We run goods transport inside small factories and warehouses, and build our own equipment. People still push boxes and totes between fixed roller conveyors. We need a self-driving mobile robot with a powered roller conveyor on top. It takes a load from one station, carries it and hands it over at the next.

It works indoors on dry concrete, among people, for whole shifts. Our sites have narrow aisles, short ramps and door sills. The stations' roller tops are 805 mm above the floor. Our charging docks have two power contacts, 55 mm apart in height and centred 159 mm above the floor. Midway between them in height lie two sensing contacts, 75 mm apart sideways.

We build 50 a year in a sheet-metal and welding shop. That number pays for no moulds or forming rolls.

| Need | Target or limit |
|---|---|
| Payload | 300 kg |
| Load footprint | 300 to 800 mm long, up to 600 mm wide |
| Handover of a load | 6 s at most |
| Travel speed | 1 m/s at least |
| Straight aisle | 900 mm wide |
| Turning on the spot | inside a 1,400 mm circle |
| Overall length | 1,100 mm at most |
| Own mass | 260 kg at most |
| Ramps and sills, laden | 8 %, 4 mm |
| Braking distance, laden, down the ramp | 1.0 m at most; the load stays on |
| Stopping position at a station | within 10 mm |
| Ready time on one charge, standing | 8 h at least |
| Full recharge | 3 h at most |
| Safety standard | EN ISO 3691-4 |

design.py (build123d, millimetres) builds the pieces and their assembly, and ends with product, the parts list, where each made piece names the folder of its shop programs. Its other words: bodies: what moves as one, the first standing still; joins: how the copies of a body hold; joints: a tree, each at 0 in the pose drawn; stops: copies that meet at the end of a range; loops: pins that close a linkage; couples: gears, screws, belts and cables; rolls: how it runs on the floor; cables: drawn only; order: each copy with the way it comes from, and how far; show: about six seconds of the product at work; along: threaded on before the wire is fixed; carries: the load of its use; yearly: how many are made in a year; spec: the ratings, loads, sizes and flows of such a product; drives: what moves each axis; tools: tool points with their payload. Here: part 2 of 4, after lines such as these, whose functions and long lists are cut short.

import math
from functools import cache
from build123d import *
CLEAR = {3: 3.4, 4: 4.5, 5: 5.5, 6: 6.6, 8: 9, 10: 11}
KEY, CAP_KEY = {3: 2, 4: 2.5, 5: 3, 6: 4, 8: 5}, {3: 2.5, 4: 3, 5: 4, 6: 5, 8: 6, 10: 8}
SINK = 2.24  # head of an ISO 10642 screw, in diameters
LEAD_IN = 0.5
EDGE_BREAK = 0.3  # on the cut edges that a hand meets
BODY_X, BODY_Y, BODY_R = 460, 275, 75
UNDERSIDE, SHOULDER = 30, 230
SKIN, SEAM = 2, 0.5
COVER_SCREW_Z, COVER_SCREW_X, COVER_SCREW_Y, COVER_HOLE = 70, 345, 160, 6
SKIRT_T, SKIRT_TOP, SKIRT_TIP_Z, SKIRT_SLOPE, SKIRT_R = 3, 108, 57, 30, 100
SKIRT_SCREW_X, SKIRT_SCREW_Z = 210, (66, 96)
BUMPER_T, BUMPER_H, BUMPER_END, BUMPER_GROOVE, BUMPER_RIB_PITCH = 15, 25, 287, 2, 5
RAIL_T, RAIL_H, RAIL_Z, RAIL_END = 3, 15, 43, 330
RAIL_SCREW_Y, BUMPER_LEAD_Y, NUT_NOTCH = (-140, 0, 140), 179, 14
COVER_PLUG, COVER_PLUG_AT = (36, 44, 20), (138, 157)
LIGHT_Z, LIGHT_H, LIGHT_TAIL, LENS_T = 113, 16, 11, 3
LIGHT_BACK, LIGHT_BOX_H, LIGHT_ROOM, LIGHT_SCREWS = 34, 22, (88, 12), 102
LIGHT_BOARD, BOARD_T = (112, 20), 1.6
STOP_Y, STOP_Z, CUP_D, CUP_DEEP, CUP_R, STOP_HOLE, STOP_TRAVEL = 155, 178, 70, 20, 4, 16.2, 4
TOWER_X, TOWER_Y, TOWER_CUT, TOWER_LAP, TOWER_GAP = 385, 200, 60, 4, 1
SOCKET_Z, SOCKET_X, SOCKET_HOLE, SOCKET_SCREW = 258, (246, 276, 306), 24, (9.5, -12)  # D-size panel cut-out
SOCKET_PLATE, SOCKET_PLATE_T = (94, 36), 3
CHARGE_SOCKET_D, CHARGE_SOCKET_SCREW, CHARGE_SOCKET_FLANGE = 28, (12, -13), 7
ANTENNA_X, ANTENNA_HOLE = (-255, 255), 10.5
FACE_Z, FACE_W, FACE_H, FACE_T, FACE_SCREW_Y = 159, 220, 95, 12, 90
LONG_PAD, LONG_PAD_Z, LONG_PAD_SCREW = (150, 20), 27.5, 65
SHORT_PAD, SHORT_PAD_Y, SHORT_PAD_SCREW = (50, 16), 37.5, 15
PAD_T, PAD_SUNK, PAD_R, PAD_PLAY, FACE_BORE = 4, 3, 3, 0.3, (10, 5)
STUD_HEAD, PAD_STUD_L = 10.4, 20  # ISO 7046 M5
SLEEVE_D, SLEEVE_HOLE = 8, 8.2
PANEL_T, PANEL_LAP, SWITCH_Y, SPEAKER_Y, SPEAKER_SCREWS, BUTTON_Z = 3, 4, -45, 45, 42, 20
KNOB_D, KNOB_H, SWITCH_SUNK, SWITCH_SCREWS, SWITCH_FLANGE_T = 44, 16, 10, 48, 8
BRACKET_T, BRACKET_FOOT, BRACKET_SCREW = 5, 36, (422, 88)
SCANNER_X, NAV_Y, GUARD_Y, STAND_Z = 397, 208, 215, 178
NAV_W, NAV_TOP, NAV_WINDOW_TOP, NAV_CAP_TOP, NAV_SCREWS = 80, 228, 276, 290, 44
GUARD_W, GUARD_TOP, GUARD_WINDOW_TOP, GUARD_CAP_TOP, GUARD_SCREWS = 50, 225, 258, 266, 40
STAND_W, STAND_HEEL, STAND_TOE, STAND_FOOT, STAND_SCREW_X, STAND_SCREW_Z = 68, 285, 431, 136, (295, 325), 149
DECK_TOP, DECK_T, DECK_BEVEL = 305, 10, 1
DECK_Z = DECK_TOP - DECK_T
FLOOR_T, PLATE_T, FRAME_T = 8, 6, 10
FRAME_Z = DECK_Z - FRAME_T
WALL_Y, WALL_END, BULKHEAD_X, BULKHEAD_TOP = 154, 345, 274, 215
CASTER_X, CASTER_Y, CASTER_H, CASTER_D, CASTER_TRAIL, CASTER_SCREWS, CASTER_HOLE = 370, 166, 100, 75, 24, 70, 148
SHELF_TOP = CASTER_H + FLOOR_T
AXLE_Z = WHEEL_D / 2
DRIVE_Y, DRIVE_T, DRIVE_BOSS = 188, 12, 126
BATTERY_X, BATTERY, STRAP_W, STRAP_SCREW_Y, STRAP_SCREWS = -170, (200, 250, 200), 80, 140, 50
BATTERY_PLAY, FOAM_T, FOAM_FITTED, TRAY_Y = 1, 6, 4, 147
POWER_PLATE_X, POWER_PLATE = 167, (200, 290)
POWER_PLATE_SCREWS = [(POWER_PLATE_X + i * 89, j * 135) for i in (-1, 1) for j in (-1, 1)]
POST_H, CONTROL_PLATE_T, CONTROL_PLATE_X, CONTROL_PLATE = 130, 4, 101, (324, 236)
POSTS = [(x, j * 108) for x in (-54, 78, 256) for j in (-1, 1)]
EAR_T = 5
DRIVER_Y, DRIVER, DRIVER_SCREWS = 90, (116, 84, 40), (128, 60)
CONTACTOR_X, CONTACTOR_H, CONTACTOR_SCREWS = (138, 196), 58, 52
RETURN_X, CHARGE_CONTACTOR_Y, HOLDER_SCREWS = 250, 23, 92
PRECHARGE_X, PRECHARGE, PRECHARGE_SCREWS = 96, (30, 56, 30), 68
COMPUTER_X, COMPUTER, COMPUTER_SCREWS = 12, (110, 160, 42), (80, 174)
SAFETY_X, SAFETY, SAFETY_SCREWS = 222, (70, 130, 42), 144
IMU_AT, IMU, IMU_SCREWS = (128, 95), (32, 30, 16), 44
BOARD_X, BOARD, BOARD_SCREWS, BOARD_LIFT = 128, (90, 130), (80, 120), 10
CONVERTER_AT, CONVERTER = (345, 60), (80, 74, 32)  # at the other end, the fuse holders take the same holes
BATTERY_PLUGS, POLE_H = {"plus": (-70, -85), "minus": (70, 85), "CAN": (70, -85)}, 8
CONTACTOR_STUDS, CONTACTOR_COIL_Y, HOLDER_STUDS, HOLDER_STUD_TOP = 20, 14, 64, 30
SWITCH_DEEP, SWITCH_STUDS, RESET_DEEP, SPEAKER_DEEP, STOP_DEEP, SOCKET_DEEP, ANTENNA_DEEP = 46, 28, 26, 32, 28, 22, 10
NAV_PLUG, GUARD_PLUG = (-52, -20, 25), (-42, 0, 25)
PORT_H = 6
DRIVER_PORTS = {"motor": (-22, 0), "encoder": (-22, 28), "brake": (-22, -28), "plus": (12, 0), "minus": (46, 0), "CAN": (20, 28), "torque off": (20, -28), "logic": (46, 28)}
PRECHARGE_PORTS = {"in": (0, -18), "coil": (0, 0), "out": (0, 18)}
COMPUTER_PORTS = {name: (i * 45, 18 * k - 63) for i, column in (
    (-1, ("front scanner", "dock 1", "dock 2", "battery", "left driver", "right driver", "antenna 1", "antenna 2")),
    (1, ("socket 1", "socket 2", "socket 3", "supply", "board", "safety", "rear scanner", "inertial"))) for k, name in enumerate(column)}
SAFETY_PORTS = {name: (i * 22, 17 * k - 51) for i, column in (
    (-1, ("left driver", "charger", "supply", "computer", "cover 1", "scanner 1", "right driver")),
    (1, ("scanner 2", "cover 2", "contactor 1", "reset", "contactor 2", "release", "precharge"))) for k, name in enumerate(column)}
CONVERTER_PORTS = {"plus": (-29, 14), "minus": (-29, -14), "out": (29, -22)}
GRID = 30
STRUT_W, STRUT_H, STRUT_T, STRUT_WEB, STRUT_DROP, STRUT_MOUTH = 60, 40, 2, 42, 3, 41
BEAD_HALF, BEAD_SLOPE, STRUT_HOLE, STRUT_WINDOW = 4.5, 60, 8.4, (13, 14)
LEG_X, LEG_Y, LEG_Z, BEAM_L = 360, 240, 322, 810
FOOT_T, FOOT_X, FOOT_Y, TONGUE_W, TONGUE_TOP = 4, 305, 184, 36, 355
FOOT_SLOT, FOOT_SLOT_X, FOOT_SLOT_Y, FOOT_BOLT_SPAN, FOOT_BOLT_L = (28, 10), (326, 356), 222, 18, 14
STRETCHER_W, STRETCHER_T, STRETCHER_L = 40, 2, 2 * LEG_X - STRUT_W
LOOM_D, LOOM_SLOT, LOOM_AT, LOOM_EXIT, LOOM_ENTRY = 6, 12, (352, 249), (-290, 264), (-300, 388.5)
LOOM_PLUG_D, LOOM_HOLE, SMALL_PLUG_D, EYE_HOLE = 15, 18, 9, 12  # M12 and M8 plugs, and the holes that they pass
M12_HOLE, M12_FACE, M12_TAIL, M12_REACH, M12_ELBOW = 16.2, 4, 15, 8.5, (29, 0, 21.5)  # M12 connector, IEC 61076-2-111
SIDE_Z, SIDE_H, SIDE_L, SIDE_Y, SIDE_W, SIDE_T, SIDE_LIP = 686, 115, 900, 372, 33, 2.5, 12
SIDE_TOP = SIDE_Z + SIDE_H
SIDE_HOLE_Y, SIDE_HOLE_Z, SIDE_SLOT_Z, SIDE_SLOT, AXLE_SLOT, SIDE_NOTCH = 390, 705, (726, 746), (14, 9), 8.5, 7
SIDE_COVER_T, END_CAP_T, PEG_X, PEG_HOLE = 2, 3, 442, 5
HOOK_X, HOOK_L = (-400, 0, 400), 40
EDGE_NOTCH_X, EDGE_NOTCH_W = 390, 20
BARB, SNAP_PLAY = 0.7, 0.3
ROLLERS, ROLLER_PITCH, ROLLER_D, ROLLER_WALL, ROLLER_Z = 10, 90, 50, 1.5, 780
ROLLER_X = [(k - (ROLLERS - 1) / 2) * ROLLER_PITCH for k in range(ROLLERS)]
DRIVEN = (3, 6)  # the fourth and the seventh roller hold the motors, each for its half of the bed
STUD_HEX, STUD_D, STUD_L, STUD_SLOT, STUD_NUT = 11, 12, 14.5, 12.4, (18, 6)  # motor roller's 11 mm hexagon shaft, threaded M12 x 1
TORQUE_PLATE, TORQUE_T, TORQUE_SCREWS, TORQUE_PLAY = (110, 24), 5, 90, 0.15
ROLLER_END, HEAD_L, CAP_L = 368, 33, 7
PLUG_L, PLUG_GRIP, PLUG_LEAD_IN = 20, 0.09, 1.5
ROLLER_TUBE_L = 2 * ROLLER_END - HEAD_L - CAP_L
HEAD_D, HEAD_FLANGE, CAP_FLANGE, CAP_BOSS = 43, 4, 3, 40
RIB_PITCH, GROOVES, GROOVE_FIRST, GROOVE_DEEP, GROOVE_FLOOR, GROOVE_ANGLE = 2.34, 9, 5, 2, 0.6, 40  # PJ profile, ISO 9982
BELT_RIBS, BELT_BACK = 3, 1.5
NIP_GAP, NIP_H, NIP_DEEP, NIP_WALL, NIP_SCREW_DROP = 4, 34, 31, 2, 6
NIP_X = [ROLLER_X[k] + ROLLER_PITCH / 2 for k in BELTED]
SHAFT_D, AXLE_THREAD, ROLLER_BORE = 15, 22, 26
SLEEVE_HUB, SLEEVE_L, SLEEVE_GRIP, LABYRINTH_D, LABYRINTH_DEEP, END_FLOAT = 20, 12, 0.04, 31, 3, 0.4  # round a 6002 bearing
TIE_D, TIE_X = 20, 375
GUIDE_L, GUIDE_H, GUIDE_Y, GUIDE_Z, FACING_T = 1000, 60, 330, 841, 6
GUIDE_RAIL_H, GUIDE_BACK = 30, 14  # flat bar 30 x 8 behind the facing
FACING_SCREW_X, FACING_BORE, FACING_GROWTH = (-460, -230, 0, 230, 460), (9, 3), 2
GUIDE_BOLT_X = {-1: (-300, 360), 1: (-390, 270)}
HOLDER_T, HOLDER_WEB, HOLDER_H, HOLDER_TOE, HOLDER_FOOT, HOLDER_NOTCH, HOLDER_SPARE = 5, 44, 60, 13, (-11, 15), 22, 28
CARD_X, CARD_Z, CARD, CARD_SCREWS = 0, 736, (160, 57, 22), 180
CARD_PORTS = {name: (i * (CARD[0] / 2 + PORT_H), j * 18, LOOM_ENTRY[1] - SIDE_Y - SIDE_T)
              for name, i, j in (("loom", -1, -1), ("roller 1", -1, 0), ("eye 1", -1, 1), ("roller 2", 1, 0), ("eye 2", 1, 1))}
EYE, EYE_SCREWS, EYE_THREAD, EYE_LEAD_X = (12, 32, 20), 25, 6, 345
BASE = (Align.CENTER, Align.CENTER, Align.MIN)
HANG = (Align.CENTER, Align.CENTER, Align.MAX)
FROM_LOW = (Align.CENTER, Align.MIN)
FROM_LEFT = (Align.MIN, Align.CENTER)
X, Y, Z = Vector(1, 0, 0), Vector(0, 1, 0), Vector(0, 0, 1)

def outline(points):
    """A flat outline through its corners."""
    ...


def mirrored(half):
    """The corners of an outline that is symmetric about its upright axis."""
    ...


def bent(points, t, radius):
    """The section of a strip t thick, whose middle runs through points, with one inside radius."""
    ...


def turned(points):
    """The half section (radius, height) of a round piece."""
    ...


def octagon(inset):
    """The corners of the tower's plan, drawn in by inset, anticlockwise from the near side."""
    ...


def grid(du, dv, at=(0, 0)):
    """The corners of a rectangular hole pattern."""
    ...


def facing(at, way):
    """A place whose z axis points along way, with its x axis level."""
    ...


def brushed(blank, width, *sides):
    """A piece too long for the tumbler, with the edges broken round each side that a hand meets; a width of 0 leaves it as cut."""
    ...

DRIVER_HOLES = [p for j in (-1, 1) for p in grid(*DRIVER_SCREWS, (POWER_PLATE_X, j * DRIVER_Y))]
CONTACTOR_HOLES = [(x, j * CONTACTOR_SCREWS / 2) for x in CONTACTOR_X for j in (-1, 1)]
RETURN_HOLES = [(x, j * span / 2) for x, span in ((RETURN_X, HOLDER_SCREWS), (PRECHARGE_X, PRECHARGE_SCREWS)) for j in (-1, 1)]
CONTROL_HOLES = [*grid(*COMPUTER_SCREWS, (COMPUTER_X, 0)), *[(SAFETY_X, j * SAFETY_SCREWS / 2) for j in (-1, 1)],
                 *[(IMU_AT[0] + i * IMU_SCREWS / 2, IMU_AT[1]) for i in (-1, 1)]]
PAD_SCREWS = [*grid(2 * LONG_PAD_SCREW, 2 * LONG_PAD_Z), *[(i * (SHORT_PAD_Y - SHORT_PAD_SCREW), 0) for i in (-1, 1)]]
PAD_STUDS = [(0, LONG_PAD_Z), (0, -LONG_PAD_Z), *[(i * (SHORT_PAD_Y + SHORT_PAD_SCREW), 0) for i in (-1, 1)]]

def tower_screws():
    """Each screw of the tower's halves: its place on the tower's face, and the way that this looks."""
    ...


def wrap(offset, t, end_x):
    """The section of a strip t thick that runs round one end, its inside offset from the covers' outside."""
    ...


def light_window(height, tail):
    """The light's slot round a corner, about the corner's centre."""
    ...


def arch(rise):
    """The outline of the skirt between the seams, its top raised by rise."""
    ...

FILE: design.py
def make_skirt(edge=EDGE_BREAK):
    """From its inner face, which lies on the sills; notched for the bumpers' ends."""
    with BuildPart() as skirt:
        with BuildSketch(Plane.XZ):
            add(arch(0))
            with Locations([(i * (BUMPER_END - 1 + BODY_R / 2), UNDERSIDE) for i in (-1, 1)]):
                Rectangle(BODY_R, BUMPER_H + SEAM, align=FROM_LOW, mode=Mode.SUBTRACT)
        extrude(amount=SKIRT_T, dir=Y)
        with Locations([facing((i * SKIRT_SCREW_X, SKIRT_T, z), Y) for i in (-1, 1) for z in SKIRT_SCREW_Z]):
            CounterSinkHole(CLEAR[4] / 2, SINK * 4 / 2, counter_sink_angle=90)
    return brushed(skirt.part, edge, (0, SKIRT_T, SKIRT_TIP_Z), (0, 0, SKIRT_TIP_Z))


def rail_screws():
    """Each screw of a bumper rail, on the rail's outer face."""
    return [*[((BODY_X + RAIL_T, y, RAIL_Z), X) for y in RAIL_SCREW_Y], *[((COVER_SCREW_X, j * (BODY_Y + RAIL_T), RAIL_Z), Y * j) for j in (-1, 1)]]


def make_bumper_rail():
    with BuildPart() as rail:
        extrude(Plane.XY.offset(RAIL_Z) * wrap(0, RAIL_T, RAIL_END), RAIL_H / 2, both=True)
        with Locations([facing(at, way) for at, way in rail_screws()]):
            CounterSinkHole(CLEAR[4] / 2, SINK * 4 / 2, 2 * RAIL_T, 90)
        with Locations(facing((BODY_X, BUMPER_LEAD_Y, RAIL_Z), X)):
            Hole(7 / 2, RAIL_T)
    return rail.part


def make_bumper():
    with BuildPart() as bumper:
        extrude(Plane.XY.offset(UNDERSIDE) * wrap(0, BUMPER_T, BUMPER_END), BUMPER_H, dir=Z)
        front = bumper.edges().filter_by(Axis.Y).group_by(Axis.X)[-1]
        fillet(front, 3)
        extrude(Plane.XY.offset(RAIL_Z) * wrap(-1, RAIL_T + 1, RAIL_END - 1), RAIL_H / 2, both=True, mode=Mode.SUBTRACT)
        for k in (-1, 0, 1):  # grooves between the ribs of its back
            extrude(Plane.XY.offset(RAIL_Z + k * BUMPER_RIB_PITCH) * wrap(-1, BUMPER_GROOVE + 1, BUMPER_END), BUMPER_GROOVE / 2, both=True, mode=Mode.SUBTRACT)
    return bumper.part


def tower_half(half):
    """One half of the tower, 1 in front and -1 behind, in the front half's place."""
    c = octagon(SKIN / 2)
    way = [Vector(*p) for p in (c[0], c[7], c[6], c[5], c[4])]
    way[0] -= X * SKIN / 2
    way[-1] += (way[-2] - way[-1]).normalized() * SEAM
    with BuildPart() as band:
        extrude(Plane.XY.offset(SHOULDER + TOWER_GAP) * bent([tuple(p) for p in way], SKIN, SKIN), DECK_Z - SHOULDER - TOWER_GAP - SEAM, dir=Z)
        with Locations([facing(at + Z * (FRAME_Z + FRAME_T / 2), out) for at, out in tower_screws()[:5]]):
            Hole(CLEAR[4] / 2, SKIN)
        if half > 0:
            with Locations([facing((x, -TOWER_Y, SOCKET_Z), -Y) for x in SOCKET_X]):
                Hole(SOCKET_HOLE / 2, SKIN)
                with Locations([(i * SOCKET_SCREW[0], i * SOCKET_SCREW[1]) for i in (-1, 1)]):
                    Hole(CLEAR[3] / 2, SKIN)
            with Locations(Plane((-TOWER_X, 0, SOCKET_Z), -Y, -X)):
                Hole(CHARGE_SOCKET_D / 2 + 0.25, SKIN)
                with Locations([(i * CHARGE_SOCKET_SCREW[0], i * CHARGE_SOCKET_SCREW[1]) for i in (-1, 1)]):
                    Hole(CLEAR[3] / 2, SKIN)
        else:
            with Locations([facing((-x, -TOWER_Y, SOCKET_Z), -Y) for x in ANTENNA_X]):
                Hole(ANTENNA_HOLE / 2, SKIN)
            with Locations(facing((-LOOM_EXIT[0], -TOWER_Y, LOOM_EXIT[1]), -Y)):
                Hole(M12_HOLE / 2, SKIN)
    return band.part


def make_tower_front():
    return tower_half(1)


def make_tower_rear():
    return tower_half(-1)


def make_socket_plate():
    """Behind the tower's wall, it holds the threads of the sockets' screws."""
    with BuildPart() as plate:
        with BuildSketch():
            RectangleRounded(*SOCKET_PLATE, 3)
            with Locations([(x - SOCKET_X[1], 0) for x in SOCKET_X]):
                Circle(SOCKET_HOLE / 2, mode=Mode.SUBTRACT)
                with Locations([(i * SOCKET_SCREW[0], i * SOCKET_SCREW[1]) for i in (-1, 1)]):
                    Circle(3 / 2, mode=Mode.SUBTRACT)
        extrude(amount=-SOCKET_PLATE_T)
    return plate.part


def corner_strip(t, reach):
    middle = BODY_R - t / 2
    return bent([(middle, -reach), (middle, middle), (-reach, middle)], t, BODY_R - t)


def make_lens():
    with BuildPart() as lens:
        extrude(corner_strip(LENS_T, 2 * LIGHT_TAIL), LIGHT_H, both=True)
        add(light_window(LIGHT_H - 0.6, LIGHT_TAIL - SEAM), mode=Mode.INTERSECT)
    return lens.part


LIGHT_PLANE = Plane(Vector(1, 1, 0).normalized() * LIGHT_BACK, x_dir=(-1, 1, 0), z_dir=(1, 1, 0))


def make_light_box():
    with BuildPart() as rebate:
        extrude(corner_strip(LENS_T, 2 * LIGHT_TAIL), LIGHT_H, both=True)
        add(light_window(LIGHT_H, LIGHT_TAIL), mode=Mode.INTERSECT)
    with BuildPart() as box:
        with BuildSketch():
            with Locations((-BODY_R, -BODY_R)):
                RectangleRounded(4 * BODY_R - 2 * SKIN, 4 * BODY_R - 2 * SKIN, BODY_R - SKIN)
        extrude(amount=LIGHT_BOX_H / 2, both=True)
        with Locations(LIGHT_PLANE):
            Box(LIGHT_BOARD[0] + 20, LIGHT_BOX_H, BODY_R, align=BASE, mode=Mode.INTERSECT)
            Box(*LIGHT_ROOM, BODY_R, align=BASE, mode=Mode.SUBTRACT)
            with GridLocations(LIGHT_SCREWS, 0, 2, 1):
                Hole(2.3 / 2, 10)
        add(rebate.part, mode=Mode.SUBTRACT)
    return box.part


def make_light_board():
    with BuildPart() as board:
        with BuildSketch():
            Rectangle(*LIGHT_BOARD)
            with GridLocations(LIGHT_SCREWS, 0, 2, 1):
                Circle(3.2 / 2, mode=Mode.SUBTRACT)
        extrude(amount=BOARD_T)
    return board.part


# ---------------------------------------------------------------- charging face, control panel and scanners

def make_face_bracket():
    x, z, half = BODY_X - FACE_T - BRACKET_T / 2, SHELF_TOP + BRACKET_T / 2, FACE_SCREW_Y + 12
    with BuildPart() as bracket:
        extrude(Plane.XZ * bent([(BODY_X - FACE_T - BRACKET_FOOT, z), (x, z), (x, FACE_Z + 12)], BRACKET_T, BRACKET_T), half, both=True)
        with BuildSketch():
            with Locations((x - 3 * BRACKET_T, 0)):
                RectangleRounded(BRACKET_FOOT, 2 * FACE_SCREW_Y - 24, 4, align=FROM_LEFT)  # leaves two posts
        extrude(amount=SHOULDER, mode=Mode.SUBTRACT)
        with Locations([facing((x, j * FACE_SCREW_Y, FACE_Z), X) for j in (-1, 1)]):
            Hole(5 / 2)
        with Locations([(BRACKET_SCREW[0], j * BRACKET_SCREW[1], z) for j in (-1, 1)]):
            Hole(CLEAR[6] / 2)
    return bracket.part


def pad_pocket(size):
    with BuildSketch() as pocket:
        RectangleRounded(size[0] + 2 * PAD_PLAY, size[1] + 2 * PAD_PLAY, PAD_R + PAD_PLAY)
    return pocket.sketch


def make_charging_plate():
    """From its front face."""
    with BuildPart() as plate:
        with BuildSketch():
            RectangleRounded(FACE_W, FACE_H, 2)
        extrude(amount=-FACE_T)
        with BuildSketch():
            with GridLocations(0, 2 * LONG_PAD_Z, 1, 2):
                add(pad_pocket(LONG_PAD))
            with GridLocations(2 * SHORT_PAD_Y, 0, 2, 1):
                add(pad_pocket(SHORT_PAD))
        extrude(amount=-PAD_SUNK, mode=Mode.SUBTRACT)
        with GridLocations(2 * FACE_SCREW_Y, 0, 2, 1):
            CounterBoreHole(CLEAR[5] / 2, FACE_BORE[0] / 2, FACE_BORE[1])
        with Locations(PAD_SCREWS):
            Hole(4 / 2)
        with Locations(PAD_STUDS):
            Hole(SLEEVE_HOLE / 2)
    return plate.part


def pad(size, screws, stud):
    with BuildPart() as bar:
        with BuildSketch():
            RectangleRounded(*size, PAD_R)
        extrude(amount=-PAD_T)
        with Locations([(x, 0) for x in screws]):
            CounterSinkHole(CLEAR[4] / 2, SINK * 4 / 2, counter_sink_angle=90)
        with Locations((stud, 0)):
            CounterSinkHole(CLEAR[5] / 2, STUD_HEAD / 2, counter_sink_angle=90)
    return bar.part


def make_long_pad():
    return pad(LONG_PAD, (-LONG_PAD_SCREW, LONG_PAD_SCREW), 0)


def make_short_pad():
    return pad(SHORT_PAD, (-SHORT_PAD_SCREW,), SHORT_PAD_SCREW)


def make_control_panel():
    with BuildPart() as panel:
        with BuildSketch():
            RectangleRounded(FACE_W + 2 * PANEL_LAP, FACE_H + PANEL_LAP, 3)
            with GridLocations(2 * FACE_SCREW_Y, 0, 2, 1):
                Circle(CLEAR[5] / 2, mode=Mode.SUBTRACT)
            with Locations((SWITCH_Y, 0)):
                Circle(KNOB_D / 2 + 2, mode=Mode.SUBTRACT)
                with Locations(grid(SWITCH_SCREWS, SWITCH_SCREWS)):
                    Circle(CLEAR[4] / 2, mode=Mode.SUBTRACT)
            with GridLocations(0, 2 * BUTTON_Z, 1, 2):
                Circle(STOP_HOLE / 2, mode=Mode.SUBTRACT)
            with Locations(grid(SPEAKER_SCREWS, SPEAKER_SCREWS, (SPEAKER_Y, 0))):
                Circle(3 / 2, mode=Mode.SUBTRACT)
            for row, length in ((-2, 26), (-1, 38), (0, 42), (1, 38), (2, 26)):
                with Locations((SPEAKER_Y, 8 * row)):
                    SlotOverall(length, 4.5, mode=Mode.SUBTRACT)  # grille
        extrude(amount=-PANEL_T)
    return panel.part


def stand(hand, holes):
    """In its place at the rear, on the wall's outer face: it reaches over the caster's arm. Hand 1 on the far side, -1 on the near side."""
    t, wall, outer = BRACKET_T, WALL_Y + PLATE_T, NAV_Y + STAND_W / 2
    section = bent([(hand * (wall + t / 2), STAND_FOOT), (hand * (wall + t / 2), STAND_Z - t / 2), (hand * outer, STAND_Z - t / 2)], t, t)
    with BuildPart() as bracket:
        extrude(Plane.YZ.offset(STAND_HEEL) * section, WALL_END - STAND_HEEL, dir=X)
        with Locations((STAND_HEEL, hand * NAV_Y, STAND_Z)):
            Box(STAND_TOE - STAND_HEEL, STAND_W, t, align=(Align.MIN, Align.CENTER, Align.MAX))
        fillet(bracket.edges().filter_by(Axis.Z).group_by(Axis.X)[-1], 6)
        with Locations([facing((x, hand * wall, STAND_SCREW_Z), Y) for x in STAND_SCREW_X]):
            Hole(5 / 2, t)
        with Locations([(x, y, STAND_Z) for x, y in holes]):
            Hole(CLEAR[4] / 2, t)
    return bracket.part


def make_scanner_stand():
    return stand(1, grid(NAV_SCREWS, NAV_SCREWS, (SCANNER_X, NAV_Y)))


def make_obstacle_stand():
    return stand(-1, [(SCANNER_X + i * GUARD_SCREWS / 2, -GUARD_Y) for i in (-1, 1)])


def make_nav_body():
    """Scanner pieces stand on their mounting face."""
    with BuildPart() as body:
        with BuildSketch():
            RectangleRounded(NAV_W, NAV_W, 12)
        extrude(amount=NAV_TOP - STAND_Z)
        with Locations(grid(NAV_SCREWS, NAV_SCREWS)):
            Hole(4 / 2, 8)
        with Locations(facing(NAV_PLUG, X)):
            Cylinder(14 / 2, 20, align=BASE)  # M12 plug
    return body.part


def make_nav_window():
    with BuildPart() as window:
        with Locations((0, 0, NAV_TOP - STAND_Z)):
            Cone(70 / 2, 62 / 2, NAV_WINDOW_TOP - NAV_TOP, align=BASE)
    return window.part


def make_nav_cap():
    with BuildPart() as cap:
        with BuildSketch(Plane.XY.offset(NAV_WINDOW_TOP - STAND_Z)):
            RectangleRounded(72, 72, 14)
        extrude(amount=NAV_CAP_TOP - NAV_WINDOW_TOP)
        fillet(cap.edges().group_by(Axis.Z)[-1], 5)
    return cap.part


def make_guard_body():
    with BuildPart() as body:
        with BuildSketch():
            RectangleRounded(GUARD_W, GUARD_W, 3, rotation=45)
        extrude(amount=GUARD_TOP - 4 - STAND_Z)
        with GridLocations(GUARD_SCREWS, 0, 2, 1):
            Hole(4 / 2, 8)
        with Locations(facing(GUARD_PLUG, X)):
            Cylinder(12 / 2, 20, align=BASE)  # M12 plug
    return body.part


def make_guard_head():
    top = GUARD_TOP - STAND_Z
    with BuildPart() as head:
        with BuildSketch(Plane.XY.offset(top)):
            RectangleRounded(GUARD_W, GUARD_W, 3, rotation=45)
        extrude(amount=-4)
        revolve(turned([(0, top), (20.5, top), (18.5, GUARD_WINDOW_TOP - STAND_Z), (18, GUARD_WINDOW_TOP - STAND_Z), (18, GUARD_CAP_TOP - STAND_Z), (0, GUARD_CAP_TOP - STAND_Z)]), Axis.Z)
        with Locations((0, 0, top)):
            with PolarLocations(28, 4):
                Cylinder(2.5, 1.5, align=BASE)  # screw heads
            with Locations(Rot(0, 0, 135) * Pos(20, 0, 0)):
                Box(9, 12, GUARD_CAP_TOP - GUARD_TOP, align=BASE)  # the pillar in its blind sector
    return head.part


def make_stop_body():
    """From the panel's face."""
    with BuildPart() as body:
        for d, height in ((22, 4), (18, 8)):  # a collar of two rings
            Cylinder(d / 2, height, align=BASE)
            fillet(body.edges().group_by(Axis.Z)[-1], 1.2)
        with Locations((0, 0, 8)):
            Hole(13.2 / 2, STOP_TRAVEL + 1)
        Cylinder(16 / 2, 9.5, align=HANG)
    return body.part


def make_stop_legend():
    with BuildPart() as legend:
        Cylinder(40 / 2, 0.8, align=BASE)
        Hole(22 / 2)
    return legend.part


def make_stop_head():
    with BuildPart() as head:
        with Locations((0, 0, 22)):
            Cylinder(30 / 2, 8, align=HANG)
        fillet(head.edges().filter_by(GeomType.CIRCLE), 2.5)
        with BuildSketch(Plane.XZ):  # the domed face
            with BuildLine():
                TangentArc((0, 23), (12, 22), tangent=(1, 0))
                Polyline((12, 22), (0, 22), (0, 23))
            make_face()
        revolve(axis=Axis.Z)
        with Locations((0, 0, 7)):
            Cylinder(13 / 2, 8, align=BASE)
    return head.part


def make_stop_contacts():
    with BuildPart() as contacts:
        with BuildSketch(Plane.XY.offset(-9.5)):
            RectangleRounded(20, 20, 2)
        extrude(amount=9.5 - STOP_DEEP)
    return contacts.part


def panel_nut(d, flats, t):
    with BuildPart() as nut:
        with BuildSketch():
            RegularPolygon(flats / 2, 6, major_radius=False)
            Circle(d / 2, mode=Mode.SUBTRACT)
        extrude(amount=t)
    return nut.part


def make_reset_button():
    with BuildPart() as button:
        Cylinder(19 / 2, 2, align=BASE)
        Cylinder(12 / 2, 4, align=BASE)
        Cylinder(16 / 2, RESET_DEEP, align=HANG)
    return button.part


def make_release_switch():
    """With its key out."""
    with BuildPart() as switch:
        Cylinder(19 / 2, 3, align=BASE)
        chamfer(switch.edges().group_by(Axis.Z)[-1], 1)
        Cylinder(16 / 2, RESET_DEEP, align=HANG)
        with Locations((0, 0, 3)):
            Hole(12 / 2, 0.5)  # lock barrel
            Box(1.6, 7, 16, align=HANG, mode=Mode.SUBTRACT)  # keyhole
    return switch.part


def switch_shaft():
    """Square, with a head that the knob clips over."""
    with BuildPart() as shaft:
        Box(6, 6, 10, align=BASE)
        with Locations((0, 0, 10)):
            Box(7.5, 7.5, 2, align=HANG)
    return shaft.part


def make_main_switch():
    """From its flange, which four screws hold behind the panel, so that the knob lies sunk."""
    with BuildPart() as switch:
        with BuildSketch():
            RectangleRounded(SWITCH_SCREWS + 12, SWITCH_SCREWS + 12, 4)
            with Locations(grid(SWITCH_SCREWS, SWITCH_SCREWS)):
                Circle(4 / 2, mode=Mode.SUBTRACT)
        extrude(amount=-SWITCH_FLANGE_T)
        with BuildSketch():
            RectangleRounded(42, 42, 4)
        extrude(amount=6 - SWITCH_DEEP)
        with Locations((0, 0, -SWITCH_DEEP)):
            with GridLocations(SWITCH_STUDS, 0, 2, 1):
                Cylinder(12 / 2, 6, align=BASE)  # terminals
        add(switch_shaft())
    return switch.part


def make_main_switch_knob():
    with BuildPart() as knob:
        Cylinder(KNOB_D / 2, 7, align=BASE)
        with BuildSketch():
            SlotOverall(KNOB_D - 2, 10, rotation=90)
        extrude(amount=KNOB_H)
        add(switch_shaft(), mode=Mode.SUBTRACT)
    return knob.part


def make_cover_plug():
    """Inside an end cover: its button, bumper and lights end in the fixed half, and the base's leads in the latched half."""
    with BuildPart() as plug:
        with BuildSketch():
            RectangleRounded(*COVER_PLUG[:2], 3)
        extrude(amount=COVER_PLUG[2] - PORT_H)
        with BuildSketch():
            RectangleRounded(COVER_PLUG[0] - 6, 16, 2)
            with Locations((0, 8)):
                Rectangle(8, 6)  # latch and key
        extrude(amount=COVER_PLUG[2])
    return plug.part


def make_speaker():
    with BuildPart() as speaker:
        with BuildSketch():
            RectangleRounded(52, 52, 5)
            with Locations(grid(SPEAKER_SCREWS, SPEAKER_SCREWS)):
                Circle(CLEAR[3] / 2, mode=Mode.SUBTRACT)
        extrude(amount=-3)
        revolve(turned([(0, -3), (24, -3), (15, -18), (20, -18), (20, -SPEAKER_DEEP), (0, -SPEAKER_DEEP)]), Axis.Z)
        revolve(turned([(0, 0), (22, 0), (7, -10), (0, -8)]), Axis.Z, mode=Mode.SUBTRACT)
    return speaker.part


def make_socket():
    with BuildPart() as socket:
        with BuildSketch():
            RectangleRounded(26, 31, 3.5)
            with Locations([(i * SOCKET_SCREW[0], i * SOCKET_SCREW[1]) for i in (-1, 1)]):
                Circle(CLEAR[3] / 2, mode=Mode.SUBTRACT)
        extrude(amount=2)
        Cylinder(23.6 / 2, SOCKET_DEEP, align=HANG)
        with Locations((0, 0, 2)):
            Hole(21 / 2, 1.5)
            Box(12, 7, 16, align=HANG, mode=Mode.SUBTRACT)  # RJ45 jack
            for wide, tall in ((6, 5), (4, 7)):  # the stepped notch for its latch
                Box(wide, tall, 16, align=(Align.CENTER, Align.MAX, Align.MAX), mode=Mode.SUBTRACT)
    return socket.part


def make_charge_socket():
    with BuildPart() as socket:
        Cylinder(CHARGE_SOCKET_D / 2, 15, align=BASE)
        fillet(socket.edges().group_by(Axis.Z)[-1], 1)
        Cylinder(CHARGE_SOCKET_D / 2, SOCKET_DEEP, align=HANG)
        with BuildSketch(Plane.XY.offset(-SKIN)):
            RectangleRounded(34, 36, 4)
            with Locations([(i * CHARGE_SOCKET_SCREW[0], i * CHARGE_SOCKET_SCREW[1]) for i in (-1, 1)]):
                Circle(3 / 2, mode=Mode.SUBTRACT)
        extrude(amount=-CHARGE_SOCKET_FLANGE)
    return socket.part


def make_antenna():
    with BuildPart() as antenna:
        Cylinder(30 / 2, 12, align=BASE)
        fillet(antenna.edges().group_by(Axis.Z)[-1], 5)
        Cylinder(10 / 2, ANTENNA_DEEP, align=HANG)
    return antenna.part


def grommet(bore, hole, lip, panel):
    with BuildPart() as rubber:
        revolve(turned([(bore / 2, 2), (lip / 2, 2), (lip / 2, 0), (hole / 2, 0), (hole / 2, -panel), (lip / 2, -panel), (lip / 2, -panel - 2), (bore / 2, -panel - 2)]), Axis.Z)
    return rubber.part

def make_loom_socket():
    with BuildPart() as socket:
        Cylinder(20 / 2, M12_FACE, align=BASE)
        Cylinder(16 / 2, M12_TAIL, align=HANG)
        with Locations((0, 0, M12_FACE)):
            Hole(12 / 2, M12_REACH + 0.5)
    return socket.part


def make_loom_plug():
    """In its socket; its cable leaves along x."""
    with BuildPart() as plug:
        with Locations((0, 0, M12_FACE)):
            Cylinder(12 / 2, M12_REACH, align=HANG)
            Cylinder(20 / 2, 5.5, align=BASE)  # screw ring
            Cylinder(19 / 2, M12_ELBOW[2] - M12_FACE + 19 / 2, align=BASE)
        fillet(plug.edges().group_by(Axis.Z)[-1], 5)
        with Locations(facing(M12_ELBOW, X)):
            Cylinder(15 / 2, M12_ELBOW[0], align=HANG)
    return plug.part


# ---------------------------------------------------------------- battery and electrics

def make_battery():
    with BuildPart() as battery:
        Box(*BATTERY, align=BASE)
        fillet(battery.edges().filter_by(Axis.X) + battery.edges().filter_by(Axis.Y), 4)
        with Locations([(*at, BATTERY[2]) for at in BATTERY_PLUGS.values()]):
            Cylinder(18 / 2, POLE_H, align=BASE)  # keyed plugs, on top and clear of the strap
        with Locations([(i * 70, 0, BATTERY[2]) for i in (-1, 1)]):
            Box(36, 120, 30, align=HANG, mode=Mode.SUBTRACT)
            Box(12, 120, 8, align=HANG)  # sunk handles
    return battery.part


def make_battery_tray():
    x = BATTERY[0] / 2 + SKIN / 2 + BATTERY_PLAY
    with BuildPart() as tray:
        extrude(Plane.XZ * bent([(-x, 22), (-x, SKIN / 2), (x, SKIN / 2), (x, 22)], SKIN, SKIN), TRAY_Y, both=True)
        with Locations(grid(STRAP_SCREWS, 2 * STRAP_SCREW_Y)):
            Hole(CLEAR[8] / 2)
    return tray.part


def make_battery_strap():
    y = BATTERY[1] / 2 + SKIN / 2 + BATTERY_PLAY
    with BuildPart() as strap:
        extrude(Plane.YZ * bent(mirrored([(TRAY_Y, SKIN / 2), (y, SKIN / 2), (y, BATTERY[2] + FOAM_FITTED + SKIN / 2)]), SKIN, SKIN), STRAP_W / 2, both=True)
        with Locations(grid(STRAP_SCREWS, 2 * STRAP_SCREW_Y)):
            Hole(CLEAR[8] / 2)
    return strap.part


def make_battery_foam():
    """Under the strap, which squeezes it by a third."""
    with BuildPart() as foam:
        Box(STRAP_W - 10, BATTERY[1] - 20, FOAM_T, align=HANG)
    return foam.part


def make_power_plate():
    with BuildPart() as plate:
        with BuildSketch():
            with Locations((POWER_PLATE_X, 0)):
                RectangleRounded(*POWER_PLATE, 6)
            with Locations(POWER_PLATE_SCREWS):
                Circle(CLEAR[5] / 2, mode=Mode.SUBTRACT)
            with Locations(POSTS):
                Circle(11 / 2, mode=Mode.SUBTRACT)
            with Locations(DRIVER_HOLES + CONTACTOR_HOLES + RETURN_HOLES):
                Circle(4 / 2, mode=Mode.SUBTRACT)
        extrude(amount=PLATE_T)
    return plate.part


def make_control_plate():
    with BuildPart() as plate:
        with BuildSketch():
            with Locations((CONTROL_PLATE_X, 0)):
                RectangleRounded(*CONTROL_PLATE, 6)
            with Locations(POSTS):
                Circle(CLEAR[5] / 2, mode=Mode.SUBTRACT)
            with Locations(CONTROL_HOLES):
                Circle(4 / 2, mode=Mode.SUBTRACT)
            with Locations(grid(*BOARD_SCREWS, (BOARD_X, 0))):
                Circle(3 / 2, mode=Mode.SUBTRACT)
        extrude(amount=-CONTROL_PLATE_T)
    return plate.part


def make_power_board():
    with BuildPart() as board:
        with BuildSketch():
            Rectangle(*BOARD)
            with Locations(grid(*BOARD_SCREWS)):
                Circle(3.2 / 2, mode=Mode.SUBTRACT)
        extrude(amount=BOARD_T)
    return board.part


def standoff(d, flats, height, stud):
    with BuildPart() as post:
        with BuildSketch():
            RegularPolygon(flats / 2, 6, major_radius=False)
        extrude(amount=height)
        Cylinder(d / 2, stud, align=HANG)
        with Locations((0, 0, height)):
            Hole(d / 2, 2 * d + 1)
    return post.part


def port_section():
    with BuildSketch() as section:
        RectangleRounded(12, 12, 1.5)
        with Locations((6, 0)):
            Rectangle(3, 3)  # key
    return section.sketch


def flanged_case(size, holes, ports=(), fins=0):
    """A bought unit's case, on a base with holes for M4."""
    reach = [max(s, 2 * max(abs(p[k]) for p in holes) + 12) for k, s in enumerate(size[:2])]
    with BuildPart() as case:
        with BuildSketch():
            RectangleRounded(*reach, 3)
            with Locations(holes):
                Circle(CLEAR[4] / 2, mode=Mode.SUBTRACT)
        extrude(amount=EAR_T)
        with BuildSketch():
            RectangleRounded(*size[:2], 3)
        extrude(amount=size[2])
        for at in ports:
            extrude(Pos(*at, size[2]) * port_section(), PORT_H)
        if fins:
            with Locations((0, 0, size[2])):
                with GridLocations(0, 6, 1, fins):
                    Box(size[0] - 44, 3, 5, align=HANG, mode=Mode.SUBTRACT)
    return case.part


def make_driver():
    return flanged_case(DRIVER, grid(*DRIVER_SCREWS), DRIVER_PORTS.values())


def make_computer():
    return flanged_case(COMPUTER, grid(*COMPUTER_SCREWS), COMPUTER_PORTS.values(), fins=24)


def make_safety_controller():
    return flanged_case(SAFETY, [(0, j * SAFETY_SCREWS / 2) for j in (-1, 1)], SAFETY_PORTS.values())


def make_precharge():
    return flanged_case(PRECHARGE, [(0, j * PRECHARGE_SCREWS / 2) for j in (-1, 1)], PRECHARGE_PORTS.values())


def make_imu():
    return flanged_case(IMU, [(i * IMU_SCREWS / 2, 0) for i in (-1, 1)], [(0, 0)])


def make_converter():
    return flanged_case(CONVERTER, [(i * HOLDER_SCREWS / 2, 0) for i in (-1, 1)], CONVERTER_PORTS.values(), fins=10)


def make_roller_card():
    with BuildPart() as card:
        add(flanged_case(CARD, [(i * CARD_SCREWS / 2, 0) for i in (-1, 1)]))
        for name, at in CARD_PORTS.items():
            with Locations(facing(at, X * at[0])):
                Cylinder((LOOM_PLUG_D if name == "loom" else SMALL_PLUG_D) / 2, PORT_H, align=HANG)  # keyed round plugs
    return card.part


def make_contactor():
    with BuildPart() as contactor:
        with BuildSketch():
            SlotOverall(CONTACTOR_SCREWS + 12, 18, rotation=90)
            with GridLocations(0, CONTACTOR_SCREWS, 1, 2):
                Circle(CLEAR[4] / 2, mode=Mode.SUBTRACT)
        extrude(amount=EAR_T)
        Cylinder(40 / 2, CONTACTOR_H - 8, align=BASE)
        with GridLocations(CONTACTOR_STUDS, 0, 2, 1):
            Cylinder(12 / 2, CONTACTOR_H, align=BASE)  # main terminals
        with Locations((0, CONTACTOR_COIL_Y)):
            Box(8, 6, CONTACTOR_H - 4, align=BASE)  # coil plug
    return contactor.part


def terminal_holder(studs):
    with BuildPart() as holder:
        add(flanged_case((24, HOLDER_SCREWS - 12, 20), [(0, j * HOLDER_SCREWS / 2) for j in (-1, 1)]))
        with Locations((0, 0, 20)):
            Box(14, HOLDER_STUDS + 12, 2, align=BASE)
        with GridLocations(0, HOLDER_STUDS / (studs - 1), 1, studs):
            Cylinder(10 / 2, HOLDER_STUD_TOP, align=BASE)
    return holder.part


def make_fuse():
    return terminal_holder(2)


def make_return_bar():
    return terminal_holder(6)


# ---------------------------------------------------------------- legs and crossbeams

def strut_line():
    """The middle line of the strut's section, from one lip to the other; the web's outside is at 0."""
    side, t = (STRUT_W - STRUT_T) / 2, STRUT_T
    apex = side - BEAD_HALF * math.tan(math.radians(BEAD_SLOPE))
    return mirrored([(STRUT_MOUTH / 2, STRUT_H - t / 2), (side, STRUT_H - t / 2), (side, STRUT_H / 2 + BEAD_HALF), (apex, STRUT_H / 2),
                     (side, STRUT_H / 2 - BEAD_HALF), (side, t / 2 + STRUT_DROP), (STRUT_WEB / 2, t / 2)])


def strut(length):
    """A length of perforated support channel, along x from 0, its web on z = 0 and open upward."""
    stations = [GRID / 2 + k * GRID for k in range(length // GRID)]
    with BuildPart() as channel:
        extrude(Plane.YZ * bent(strut_line(), STRUT_T, STRUT_T), length, dir=X)
        with Locations([(x, 0, 0) for x in stations]):
            Hole(STRUT_HOLE / 2, STRUT_T)
        with BuildSketch(Plane.XZ):
            with Locations([(x, STRUT_H / 2) for x in stations]):
                Rectangle(*STRUT_WINDOW)
        extrude(amount=STRUT_W, both=True, mode=Mode.SUBTRACT)
    return channel.part


LEG_L = SIDE_Z - STRUT_T - LEG_Z


def make_leg():
    return strut(LEG_L)


def make_crossbeam():
    return strut(BEAM_L)


def make_stretcher():
    """It ties the two leg frames into one stand, which takes the load's inertia in a stop."""
    with BuildPart() as tube:
        with BuildSketch(Plane.YZ):
            RectangleRounded(STRETCHER_W, STRETCHER_W, 2 * STRETCHER_T)
            RectangleRounded(STRETCHER_W - 2 * STRETCHER_T, STRETCHER_W - 2 * STRETCHER_T, STRETCHER_T, mode=Mode.SUBTRACT)
        extrude(amount=STRETCHER_L / 2, both=True)
    return tube.part


def foot(hand):
    """On the deck, in its place at the rear; hand 1 on the far side, -1 on the near side."""
    x, edge = LEG_X + STRUT_H / 2 - STRUT_T - FOOT_T / 2, LEG_Y + TONGUE_W / 2
    with BuildPart() as plate:
        extrude(Plane.XZ.offset(-hand * LEG_Y) * bent([(FOOT_X, FOOT_T / 2), (x, FOOT_T / 2), (x, TONGUE_TOP - DECK_TOP)], FOOT_T, FOOT_T), TONGUE_W / 2, both=True)
        extrude(outline([(u, hand * v) for u, v in ((FOOT_X, FOOT_Y), (x - 2 * FOOT_T, FOOT_Y), (x - 2 * FOOT_T, edge), (FOOT_X, edge))]), FOOT_T, dir=Z)
        with BuildSketch():
            with Locations([(u, hand * FOOT_SLOT_Y) for u in FOOT_SLOT_X]):
                SlotOverall(*FOOT_SLOT, rotation=90)
        extrude(amount=FOOT_T, mode=Mode.SUBTRACT)
        with Locations([facing((x, hand * LEG_Y, LEG_Z - DECK_TOP + k * GRID / 2), X) for k in (0, 1)]):
            Hole(STRUT_HOLE / 2, FOOT_T)
    return plate.part


def make_right_foot():
    return foot(1)


def make_left_foot():
    return foot(-1)


def make_loom_foot():
    with BuildPart() as pierced:
        add(foot(-1))
        with BuildSketch():  # the conveyor's loom is laid in from the edge
            with Locations((LOOM_AT[0], -LOOM_AT[1])):
                Circle(CLEAR[8] / 2)
                Rectangle(LOOM_D + 0.5, TONGUE_W, align=(Align.CENTER, Align.MAX))
        extrude(amount=FOOT_T, mode=Mode.SUBTRACT)
    return pierced.part


# ---------------------------------------------------------------- conveyor

@cache
def punched_frame(edge):
    """In the far frame's place."""
    t, stations = SIDE_T, SIDE_L // GRID
    web, lip, low, high = SIDE_Y + t / 2, SIDE_Y + SIDE_W - t / 2, SIDE_Z + t / 2, SIDE_TOP - t / 2
    with BuildPart() as frame:
        extrude(Plane.YZ * bent([(lip, SIDE_Z + SIDE_LIP), (lip, low), (web, low), (web, high), (lip, high), (lip, SIDE_TOP - SIDE_LIP)], t, t), SIDE_L / 2, both=True)
        with BuildSketch(Plane.XZ.offset(-SIDE_Y)):
            with GridLocations(GRID, 0, stations, 1):
                with Locations((0, SIDE_TOP)):
                    SlotCenterToCenter(2 * (SIDE_TOP - ROLLER_Z), AXLE_SLOT, rotation=90)
                with Locations([(0, z) for z in SIDE_SLOT_Z]):
                    SlotOverall(*SIDE_SLOT)
                with Locations((0, SIDE_HOLE_Z)):
                    Circle(CLEAR[8] / 2)
            with Locations((-EDGE_NOTCH_X, SIDE_Z), (EDGE_NOTCH_X, SIDE_Z)):
                Rectangle(EDGE_NOTCH_W, 2 * SIDE_NOTCH)
        extrude(amount=-SIDE_NOTCH, mode=Mode.SUBTRACT)
        with BuildSketch():
            with Locations((0, SIDE_HOLE_Y)):
                with GridLocations(GRID, 0, stations - 1, 1):
                    Circle(CLEAR[8] / 2)
                with GridLocations(2 * PEG_X, 0, 2, 1):
                    Circle(PEG_HOLE / 2)
        extrude(amount=SIDE_TOP, mode=Mode.SUBTRACT)
    return brushed(frame.part, edge, (0, SIDE_Y, SIDE_HOLE_Z))


def make_side_frame(edge=EDGE_BREAK):
    """On the belts' side."""
    with BuildPart() as frame:
        add(punched_frame(edge))
        with Locations([facing((x, SIDE_Y, ROLLER_Z - NIP_SCREW_DROP), Y) for x in NIP_X]):
            Hole(CLEAR[4] / 2, SIDE_T)  # for the finger guards
    return frame.part


def make_drive_frame(edge=EDGE_BREAK):
    """It holds the roller card, and takes the motor rollers' studs from above, leads and all."""
    with BuildPart() as frame:
        add(punched_frame(edge))
        with BuildSketch(Plane.XZ.offset(-SIDE_Y)):
            with Locations([(ROLLER_X[k], SIDE_TOP) for k in DRIVEN]):
                SlotCenterToCenter(2 * (SIDE_TOP - ROLLER_Z), STUD_SLOT, rotation=90)
            with Locations([(ROLLER_X[k] + i * TORQUE_SCREWS / 2, ROLLER_Z) for k in DRIVEN for i in (-1, 1)]):
                Circle(CLEAR[6] / 2)
            with Locations([(CARD_X + i * CARD_SCREWS / 2, CARD_Z) for i in (-1, 1)]):
                Circle(CLEAR[4] / 2)
            with Locations([(i * EYE_LEAD_X, SIDE_HOLE_Z) for i in (-1, 1)]):
                Circle(EYE_HOLE / 2)
        extrude(amount=-STUD_L - 1.5, mode=Mode.SUBTRACT)
        with Locations((*LOOM_ENTRY, SIDE_Z)):
            Hole(LOOM_HOLE / 2, SIDE_T)
    return frame.part


def make_torque_plate():
    """It takes a motor roller's torque on the hexagon, 150 MPa at the peak, and passes over its plug."""
    with BuildPart() as plate:
        with BuildSketch():
            RectangleRounded(*TORQUE_PLATE, 4)
            RegularPolygon((STUD_HEX + TORQUE_PLAY) / 2, 6, major_radius=False, mode=Mode.SUBTRACT)
            with GridLocations(TORQUE_SCREWS, 0, 2, 1):
                Circle(CLEAR[6] / 2, mode=Mode.SUBTRACT)
        extrude(amount=TORQUE_T)
    return plate.part


def make_frame_cover(edge=EDGE_BREAK):
    """From the lips' outside, about the frame's middle. It slides in from the frame's end on its hooks."""
    with BuildPart() as cover:
        Box(SIDE_L, SIDE_COVER_T, SIDE_H - 5, align=(Align.CENTER, Align.MIN, Align.CENTER))
    return brushed(cover.part, edge, (0, SIDE_COVER_T, 0))


def make_cover_hook():
    """Glued to a frame cover's back, it reaches behind the frame's upper lip, or turned round, behind the lower one."""
    root, deep = SIDE_H / 2 - SIDE_LIP - SNAP_PLAY, -SIDE_T - SNAP_PLAY
    with BuildPart() as hook:
        extrude(Plane.YZ * outline([(0, root - 9), (0, root), (deep, root), (deep, root + 5), (deep - 2.5, root + 5), (deep - 2.5, root - 9)]), HOOK_L / 2, both=True)
    return hook.part


def make_end_cap():
    """From the frame's end, about the line of its flange holes and its middle; it fits either end."""
    inner, outer, tongue = SIDE_Y + SIDE_T - SIDE_HOLE_Y, SIDE_Y + SIDE_W + SIDE_COVER_T - SIDE_HOLE_Y, SIDE_H / 2 - SIDE_T - SNAP_PLAY
    peg, tip = PEG_X - SIDE_L / 2, tongue + SNAP_PLAY + BARB
    with BuildPart() as cap:
        with BuildSketch(Plane.YZ) as face:
            with Locations((inner, 0)):
                Rectangle(outer - inner, SIDE_H, align=FROM_LEFT)
            fillet(face.vertices().group_by(Axis.X)[-1], 5)
            with Locations((inner - SIDE_T, 0)):
                Rectangle(SIDE_T, 56, align=FROM_LEFT)
        extrude(amount=END_CAP_T)
        with Locations((-2, inner + SNAP_PLAY + 1, 0)):
            Box(4, 2, 90)
        for j in (-1, 1):  # tongues, whose pegs snap into the flanges
            extrude(Plane.XZ * outline([(0, j * tongue), (peg - 4, j * tongue), (peg - 4, j * (tongue - 1.4)), (0, j * (tongue - 1.4))]), 7, both=True)
            extrude(Plane.XZ * outline([(peg + 1.6, j * tongue), (peg + 1.6, j * tip), (peg + 0.5, j * tip), (peg - 1.8, j * tongue)]), 1.5, both=True)
    return cap.part


def tapped_bar(d):
    with BuildPart() as bar:
        Cylinder(d / 2, 2 * SIDE_Y)
        with Locations((0, 0, -SIDE_Y), (0, 0, SIDE_Y)):
            Hole(8 / 2, AXLE_THREAD)
    return bar.part


def make_roller_axle():
    with BuildPart() as axle:
        add(tapped_bar(SHAFT_D))
        chamfer(axle.edges().filter_by(GeomType.CIRCLE).group_by(SortBy.RADIUS)[-1], LEAD_IN)
    return axle.part


def make_tie_rod():
    with BuildPart() as rod:
        add(tapped_bar(TIE_D))
        with Locations([facing((-TIE_D / 2, 0, j * EYE_SCREWS / 2), -X) for j in (-1, 1)]):
            Hole(3 / 2, EYE_THREAD)
    return rod.part


def make_roller_tube():
    with BuildPart() as tube:
        Cylinder(ROLLER_D / 2, ROLLER_TUBE_L, align=BASE)
        Hole(ROLLER_D / 2 - ROLLER_WALL)
    return tube.part


def groove_half(depth):
    """Half the width of a belt groove at that depth."""
    return GROOVE_FLOOR / 2 + (GROOVE_DEEP - depth) * math.tan(math.radians(GROOVE_ANGLE / 2))


def belt_grooves():
    """The grooves' sections, below the head's outer end."""
    r = HEAD_D / 2
    with BuildSketch(Plane.XZ) as grooves:
        with Locations([(0, -GROOVE_FIRST - k * RIB_PITCH) for k in range(GROOVES)]):
            add(outline([(r, groove_half(0)), (r - GROOVE_DEEP, GROOVE_FLOOR / 2), (r - GROOVE_DEEP, -GROOVE_FLOOR / 2), (r, -groove_half(0))]))
    return grooves.sketch


def roller_end(nose_d, length, flange):
    """A bearing housing for the tube, from its outer end. The serrations of its spigot and its balls are left out"""
    with BuildPart() as plug:
        Cylinder(nose_d / 2, length, align=HANG)
        with Locations((0, 0, -length)):
            Cylinder(ROLLER_D / 2, flange, align=BASE)
            Cylinder(ROLLER_D / 2 - ROLLER_WALL + PLUG_GRIP / 2, PLUG_L, align=HANG)
        chamfer(plug.edges().group_by(Axis.Z)[0], PLUG_LEAD_IN)
        Hole(LABYRINTH_D / 2, LABYRINTH_DEEP)
        chamfer(plug.edges().group_by(Axis.Z)[-1], LEAD_IN)
        Hole(SLEEVE_HUB / 2 + 0.05)
        with Locations((0, 0, -SLEEVE_L)):
            Cylinder(ROLLER_BORE / 2, length + PLUG_L, align=HANG, mode=Mode.SUBTRACT)
    return plug.part


def make_roller_head():
    with BuildPart() as head:
        add(roller_end(HEAD_D, HEAD_L, HEAD_FLANGE))
        revolve(belt_grooves(), Axis.Z, mode=Mode.SUBTRACT)
    return head.part


def make_roller_cap():
    return roller_end(CAP_BOSS, CAP_L, CAP_FLANGE)


def make_bearing_sleeve():
    """The housing's inner part, with the labyrinth disc: it grips the axle, and spaces the roller from the frame."""
    out, bore, hub, disc = SIDE_Y - ROLLER_END - END_FLOAT, (SHAFT_D - SLEEVE_GRIP) / 2, SLEEVE_HUB / 2, LABYRINTH_D / 2 - 0.4
    lid, back = 0.1 - LABYRINTH_DEEP, -SLEEVE_L - 0.1
    with BuildPart() as inner:
        revolve(turned([(bore, out), (hub, out), (hub, -1), (disc, -1), (disc, lid), (hub, lid), (hub, back), (hub + 2, back), (hub + 2, back - 2), (bore, back - 2)]), Axis.Z)
        chamfer(inner.edges().filter_by(GeomType.CIRCLE).group_by(SortBy.RADIUS)[0], 2 * LEAD_IN)
    return inner.part


def make_belt():
    """Round a head at the origin and its neighbour along x, about its middle rib."""
    r, rib = HEAD_D / 2, GROOVE_DEEP - 0.3
    ribs = [p for k in range(BELT_RIBS) for z in [(k - (BELT_RIBS - 1) / 2) * RIB_PITCH] for p in ((r, z - groove_half(0)), (r - rib, z - groove_half(rib)), (r - rib, z + groove_half(rib)), (r, z + groove_half(0)))]
    section = Plane.YZ * outline([*ribs, (r + BELT_BACK, ribs[-1][1]), (r + BELT_BACK, ribs[0][1])])
    with BuildPart() as belt:
        for end in (Pos(0, 0, 0), Pos(ROLLER_PITCH, 0, 0) * Rot(0, 0, 180)):
            extrude(end * section, ROLLER_PITCH, dir=Plane(end).x_dir)
            revolve(end * section, Axis(end.position, Z), 180)
    return belt.part


def make_finger_guard():
    """From the frame's web: it fills a belt's loop, so that no finger gets into a nip; the belt's back stays open.
    Two pegs sit in the frame's free axle slots."""
    with BuildPart() as guard:
        for inset, mode in ((0, Mode.ADD), (NIP_WALL, Mode.SUBTRACT)):
            with BuildSketch(Plane.XY.offset(inset)) as section:
                Rectangle(ROLLER_PITCH, NIP_H - 2 * inset)
                with GridLocations(ROLLER_PITCH, 0, 2, 1):
                    Circle(HEAD_D / 2 + NIP_GAP + inset, mode=Mode.SUBTRACT)
                fillet(section.vertices().filter_by(lambda v: abs(v.Y) > 1), 1)
            extrude(amount=NIP_DEEP, mode=mode)
        with GridLocations(GRID, 0, 2, 1):
            Cylinder(AXLE_SLOT / 2 - SNAP_PLAY, SIDE_T - SEAM, align=HANG)
        with Locations((0, NIP_SCREW_DROP)):
            Cylinder(11 / 2, 16, align=BASE)
            Hole(3.3 / 2)
    return guard.part


def make_motor_roller_drive():
    """The fixed shaft with the motor and gearing. Its lead leaves through the threaded hexagon, and ends in an M8 plug that passes the nut."""
    with BuildPart() as drive:
        Cylinder(SHAFT_D / 2, 2 * SIDE_Y)
        with Locations((0, 0, -ROLLER_END + CAP_L + PLUG_L + 0.1)):
            Cylinder(46 / 2, 260, align=BASE)
        with Locations((0, 0, -SIDE_Y)):
            Cylinder(SLEEVE_HUB / 2, SIDE_Y - ROLLER_END - END_FLOAT, align=BASE)
        with BuildSketch(Plane.XY.offset(-SIDE_Y)):
            RegularPolygon(STUD_HEX / 2, 6, major_radius=False)
            Circle(STUD_D / 2, mode=Mode.INTERSECT)
        extrude(amount=-STUD_L)
        with Locations((0, 0, SIDE_Y)):
            Hole(8 / 2, AXLE_THREAD)
    return drive.part


def motor_roller_end(end):
    """An end of the motor roller, whose bearing is part of the unit."""
    with BuildPart() as plug:
        add(end)
        with Locations((0, 0, -1)):
            Cylinder(LABYRINTH_D / 2, SLEEVE_L - 1, align=HANG)
        Hole(SHAFT_D / 2 + 0.05)
    return plug.part


def make_guide_rail(edge=EDGE_BREAK):
    """Outward from the guide's face, and up from its middle: a flat bar, with the bracket holes of either side."""
    with BuildPart() as rail:
        with Locations((0, FACING_T, 0)):
            Box(GUIDE_L, GUIDE_BACK - FACING_T, GUIDE_RAIL_H, align=(Align.CENTER, Align.MIN, Align.CENTER))
        with Locations([facing((j * x, GUIDE_BACK, 0), Y) for j in SIDES for x in GUIDE_BOLT_X[j]]):
            Hole(6 / 2)
        with Locations([facing((x, GUIDE_BACK, 0), Y) for x in FACING_SCREW_X]):
            Hole(4 / 2)
    return brushed(rail.part, edge, *[(i * GUIDE_L / 2, FACING_T + 1, 0) for i in (-1, 1)])


def make_guide_facing():
    """A strip of sheet. The middle screw holds it in place, and slots at the others let it grow with warmth."""
    with BuildPart() as strip:
        with BuildSketch(Plane.XZ):
            Rectangle(GUIDE_L, GUIDE_H)
        extrude(amount=-FACING_T)
        for wide, deep in ((CLEAR[4], FACING_T), FACING_BORE):
            with BuildSketch(Plane.XZ):
                Circle(wide / 2)
                with Locations([(x, 0) for x in FACING_SCREW_X if x]):
                    SlotCenterToCenter(2 * FACING_GROWTH, wide)
            extrude(amount=-deep, mode=Mode.SUBTRACT)
    return strip.part


HOLDER_REACH = SIDE_HOLE_Y - GUIDE_Y - GUIDE_BACK


def make_guide_bracket():
    """On the frame's top, about the bolt of its foot, reaching toward +y."""
    t, (outer, inner) = HOLDER_T, HOLDER_FOOT
    web = t / 2 - HOLDER_WEB
    with BuildPart() as bracket:
        extrude(Plane.XZ.offset(-outer) * bent([(web, HOLDER_NOTCH), (web, t / 2), (HOLDER_TOE, t / 2)], t, t), inner - outer, dir=Y)
        extrude(Plane.XY.offset(HOLDER_NOTCH) * bent([(web, outer), (web, HOLDER_REACH - t / 2), (HOLDER_TOE, HOLDER_REACH - t / 2)], t, t), HOLDER_H - HOLDER_NOTCH, dir=Z)
        ends = bracket.edges().filter_by(lambda e: abs(e.length - t) < 0.01)
        corners = [(web, outer, HOLDER_H), (web, inner, HOLDER_NOTCH), *[(HOLDER_TOE, HOLDER_REACH - t / 2, z) for z in (HOLDER_NOTCH, HOLDER_H)], *[(HOLDER_TOE, y, t / 2) for y in HOLDER_FOOT]]
        fillet([ends.sort_by_distance(p)[0] for p in corners], 4)
        with Locations((0, 0, t), (-HOLDER_SPARE, 0, t)):
            Hole(CLEAR[8] / 2, t)
        with BuildSketch(Plane.XZ.offset(-HOLDER_REACH)):
            with Locations((0, GUIDE_Z - SIDE_TOP + 1)):
                SlotOverall(22, CLEAR[6], rotation=90)
        extrude(amount=t, mode=Mode.SUBTRACT)
    return bracket.part


def make_photo_eye():
    """It looks up between the end rollers, from the middle of a tie rod."""
    with BuildPart() as eye:
        Box(*EYE)
        with Locations([(0, j * 5, EYE[2] / 2) for j in (-1, 1)]):
            Cylinder(4, 1, align=BASE)  # lenses
        with Locations([facing((0, j * EYE_SCREWS / 2, 0), X) for j in (-1, 1)]):
            Hole(CLEAR[3] / 2)
    return eye.part


# ---------------------------------------------------------------- standard fasteners

def screw(standard, d, length):
    """From the face that bears on the work, the shank toward -z; ISO 10642 from its head's top."""
    r = d / 2
    heads = {"ISO4762": lambda: [(0.75 * d + 0.5, 0), (0.75 * d + 0.5, 0.9 * d), (0.7 * d + 0.3, d), (0, d)],
             "ISO7380": lambda: [(w := {3: 2.85, 4: 3.8, 5: 4.75, 6: 5.25, 8: 7}[d], 0), (w, 0.08 * d), (0.85 * w, 0.28 * d), (0.5 * w, 0.55 * d), (0, 0.55 * d)],
             "ISO10642": lambda: [(SINK * r, 0), (0, 0)],
             "ISO4017": lambda: [(7.7, 0), (7.7, 4.5), (6.3, 5.3), (0, 5.3)]}
    neck = (r, r - SINK * r) if standard == "ISO10642" else (r, 0)
    with BuildPart() as bolt:
        revolve(turned([(0, -length), (r - 0.4, -length), (r, 0.4 - length), neck, *heads[standard]()]), Axis.Z)
        if standard == "ISO4017":
            with BuildSketch():
                Circle(d)
                RegularPolygon(13 / 2, 6, major_radius=False, mode=Mode.SUBTRACT)
            extrude(amount=5.3, mode=Mode.SUBTRACT)
        else:
            with BuildSketch(Plane.XY.offset(bolt.part.bounding_box().max.Z)):
                RegularPolygon((CAP_KEY if standard == "ISO4762" else KEY)[d] / 2, 6, major_radius=False)
            extrude(amount=-0.4 * d, mode=Mode.SUBTRACT)
    return bolt.part


def make_pad_stud():
    """From its head's top."""
    with BuildPart() as stud:
        revolve(turned([(0, -PAD_STUD_L), (5 / 2, -PAD_STUD_L), (5 / 2, (5 - STUD_HEAD) / 2), (STUD_HEAD / 2, 0), (0, 0)]), Axis.Z)
        for plane in (Plane.XZ, Plane.YZ):  # cross recess
            extrude(plane * outline(mirrored([(2.6, 0), (1, -3)])), 0.5, both=True, mode=Mode.SUBTRACT)
    return stud.part


def flanged_screw(standard):
    with BuildPart() as bolt:
        add(screw(standard, 8, FOOT_BOLT_L))
        Cylinder(17 / 2, 1.1, align=BASE)
    return bolt.part


def tapping_screw(d, length):
    with BuildPart() as pan:
        revolve(turned([(0, -length), (0.1 * d, -length), (d / 2, 0.8 * d - length), (d / 2, 0), (0.95 * d, 0), (0.95 * d, 0.48 * d), (0.62 * d, 0.8 * d), (0, 0.8 * d)]), Axis.Z)
    return pan.part


def nut(d, flats, height, flange=0):
    with BuildPart() as body:
        with BuildSketch():
            RegularPolygon(flats / 2, 6, major_radius=False)
        extrude(amount=height)
        if flange:
            Cylinder(flange / 2, 1.5, align=BASE)
        Hole(d / 2)
    return body.part


def sleeve(inner, outer, length):
    with BuildPart() as body:
        Cylinder(outer / 2, length, align=BASE)
        if inner:
            Hole(inner / 2)
    return body.part


# ---------------------------------------------------------------- places; copies count front before rear, left (-y) before right, but the rear lights right before left

SIDES = (-1, 1)
ENDS = (Rot(0, 0, 180), Rot(0, 0, 0))
FOLLOWERS = [k for k in range(ROLLERS) if k not in DRIVEN]
MOTOR_ROLLERS = [facing((ROLLER_X[k], 0, ROLLER_Z), -Y) for k in DRIVEN]
TORQUE_PLATES = [facing((ROLLER_X[k], SIDE_Y + SIDE_T, ROLLER_Z), Y) for k in DRIVEN]
FOLLOWER_X = [ROLLER_X[k] for k in FOLLOWERS]
CASTERS = grid(2 * CASTER_X, 2 * CASTER_Y)
REDUCERS = [facing((0, j * DRIVE_Y, AXLE_Z), Y * j) for j in SIDES]
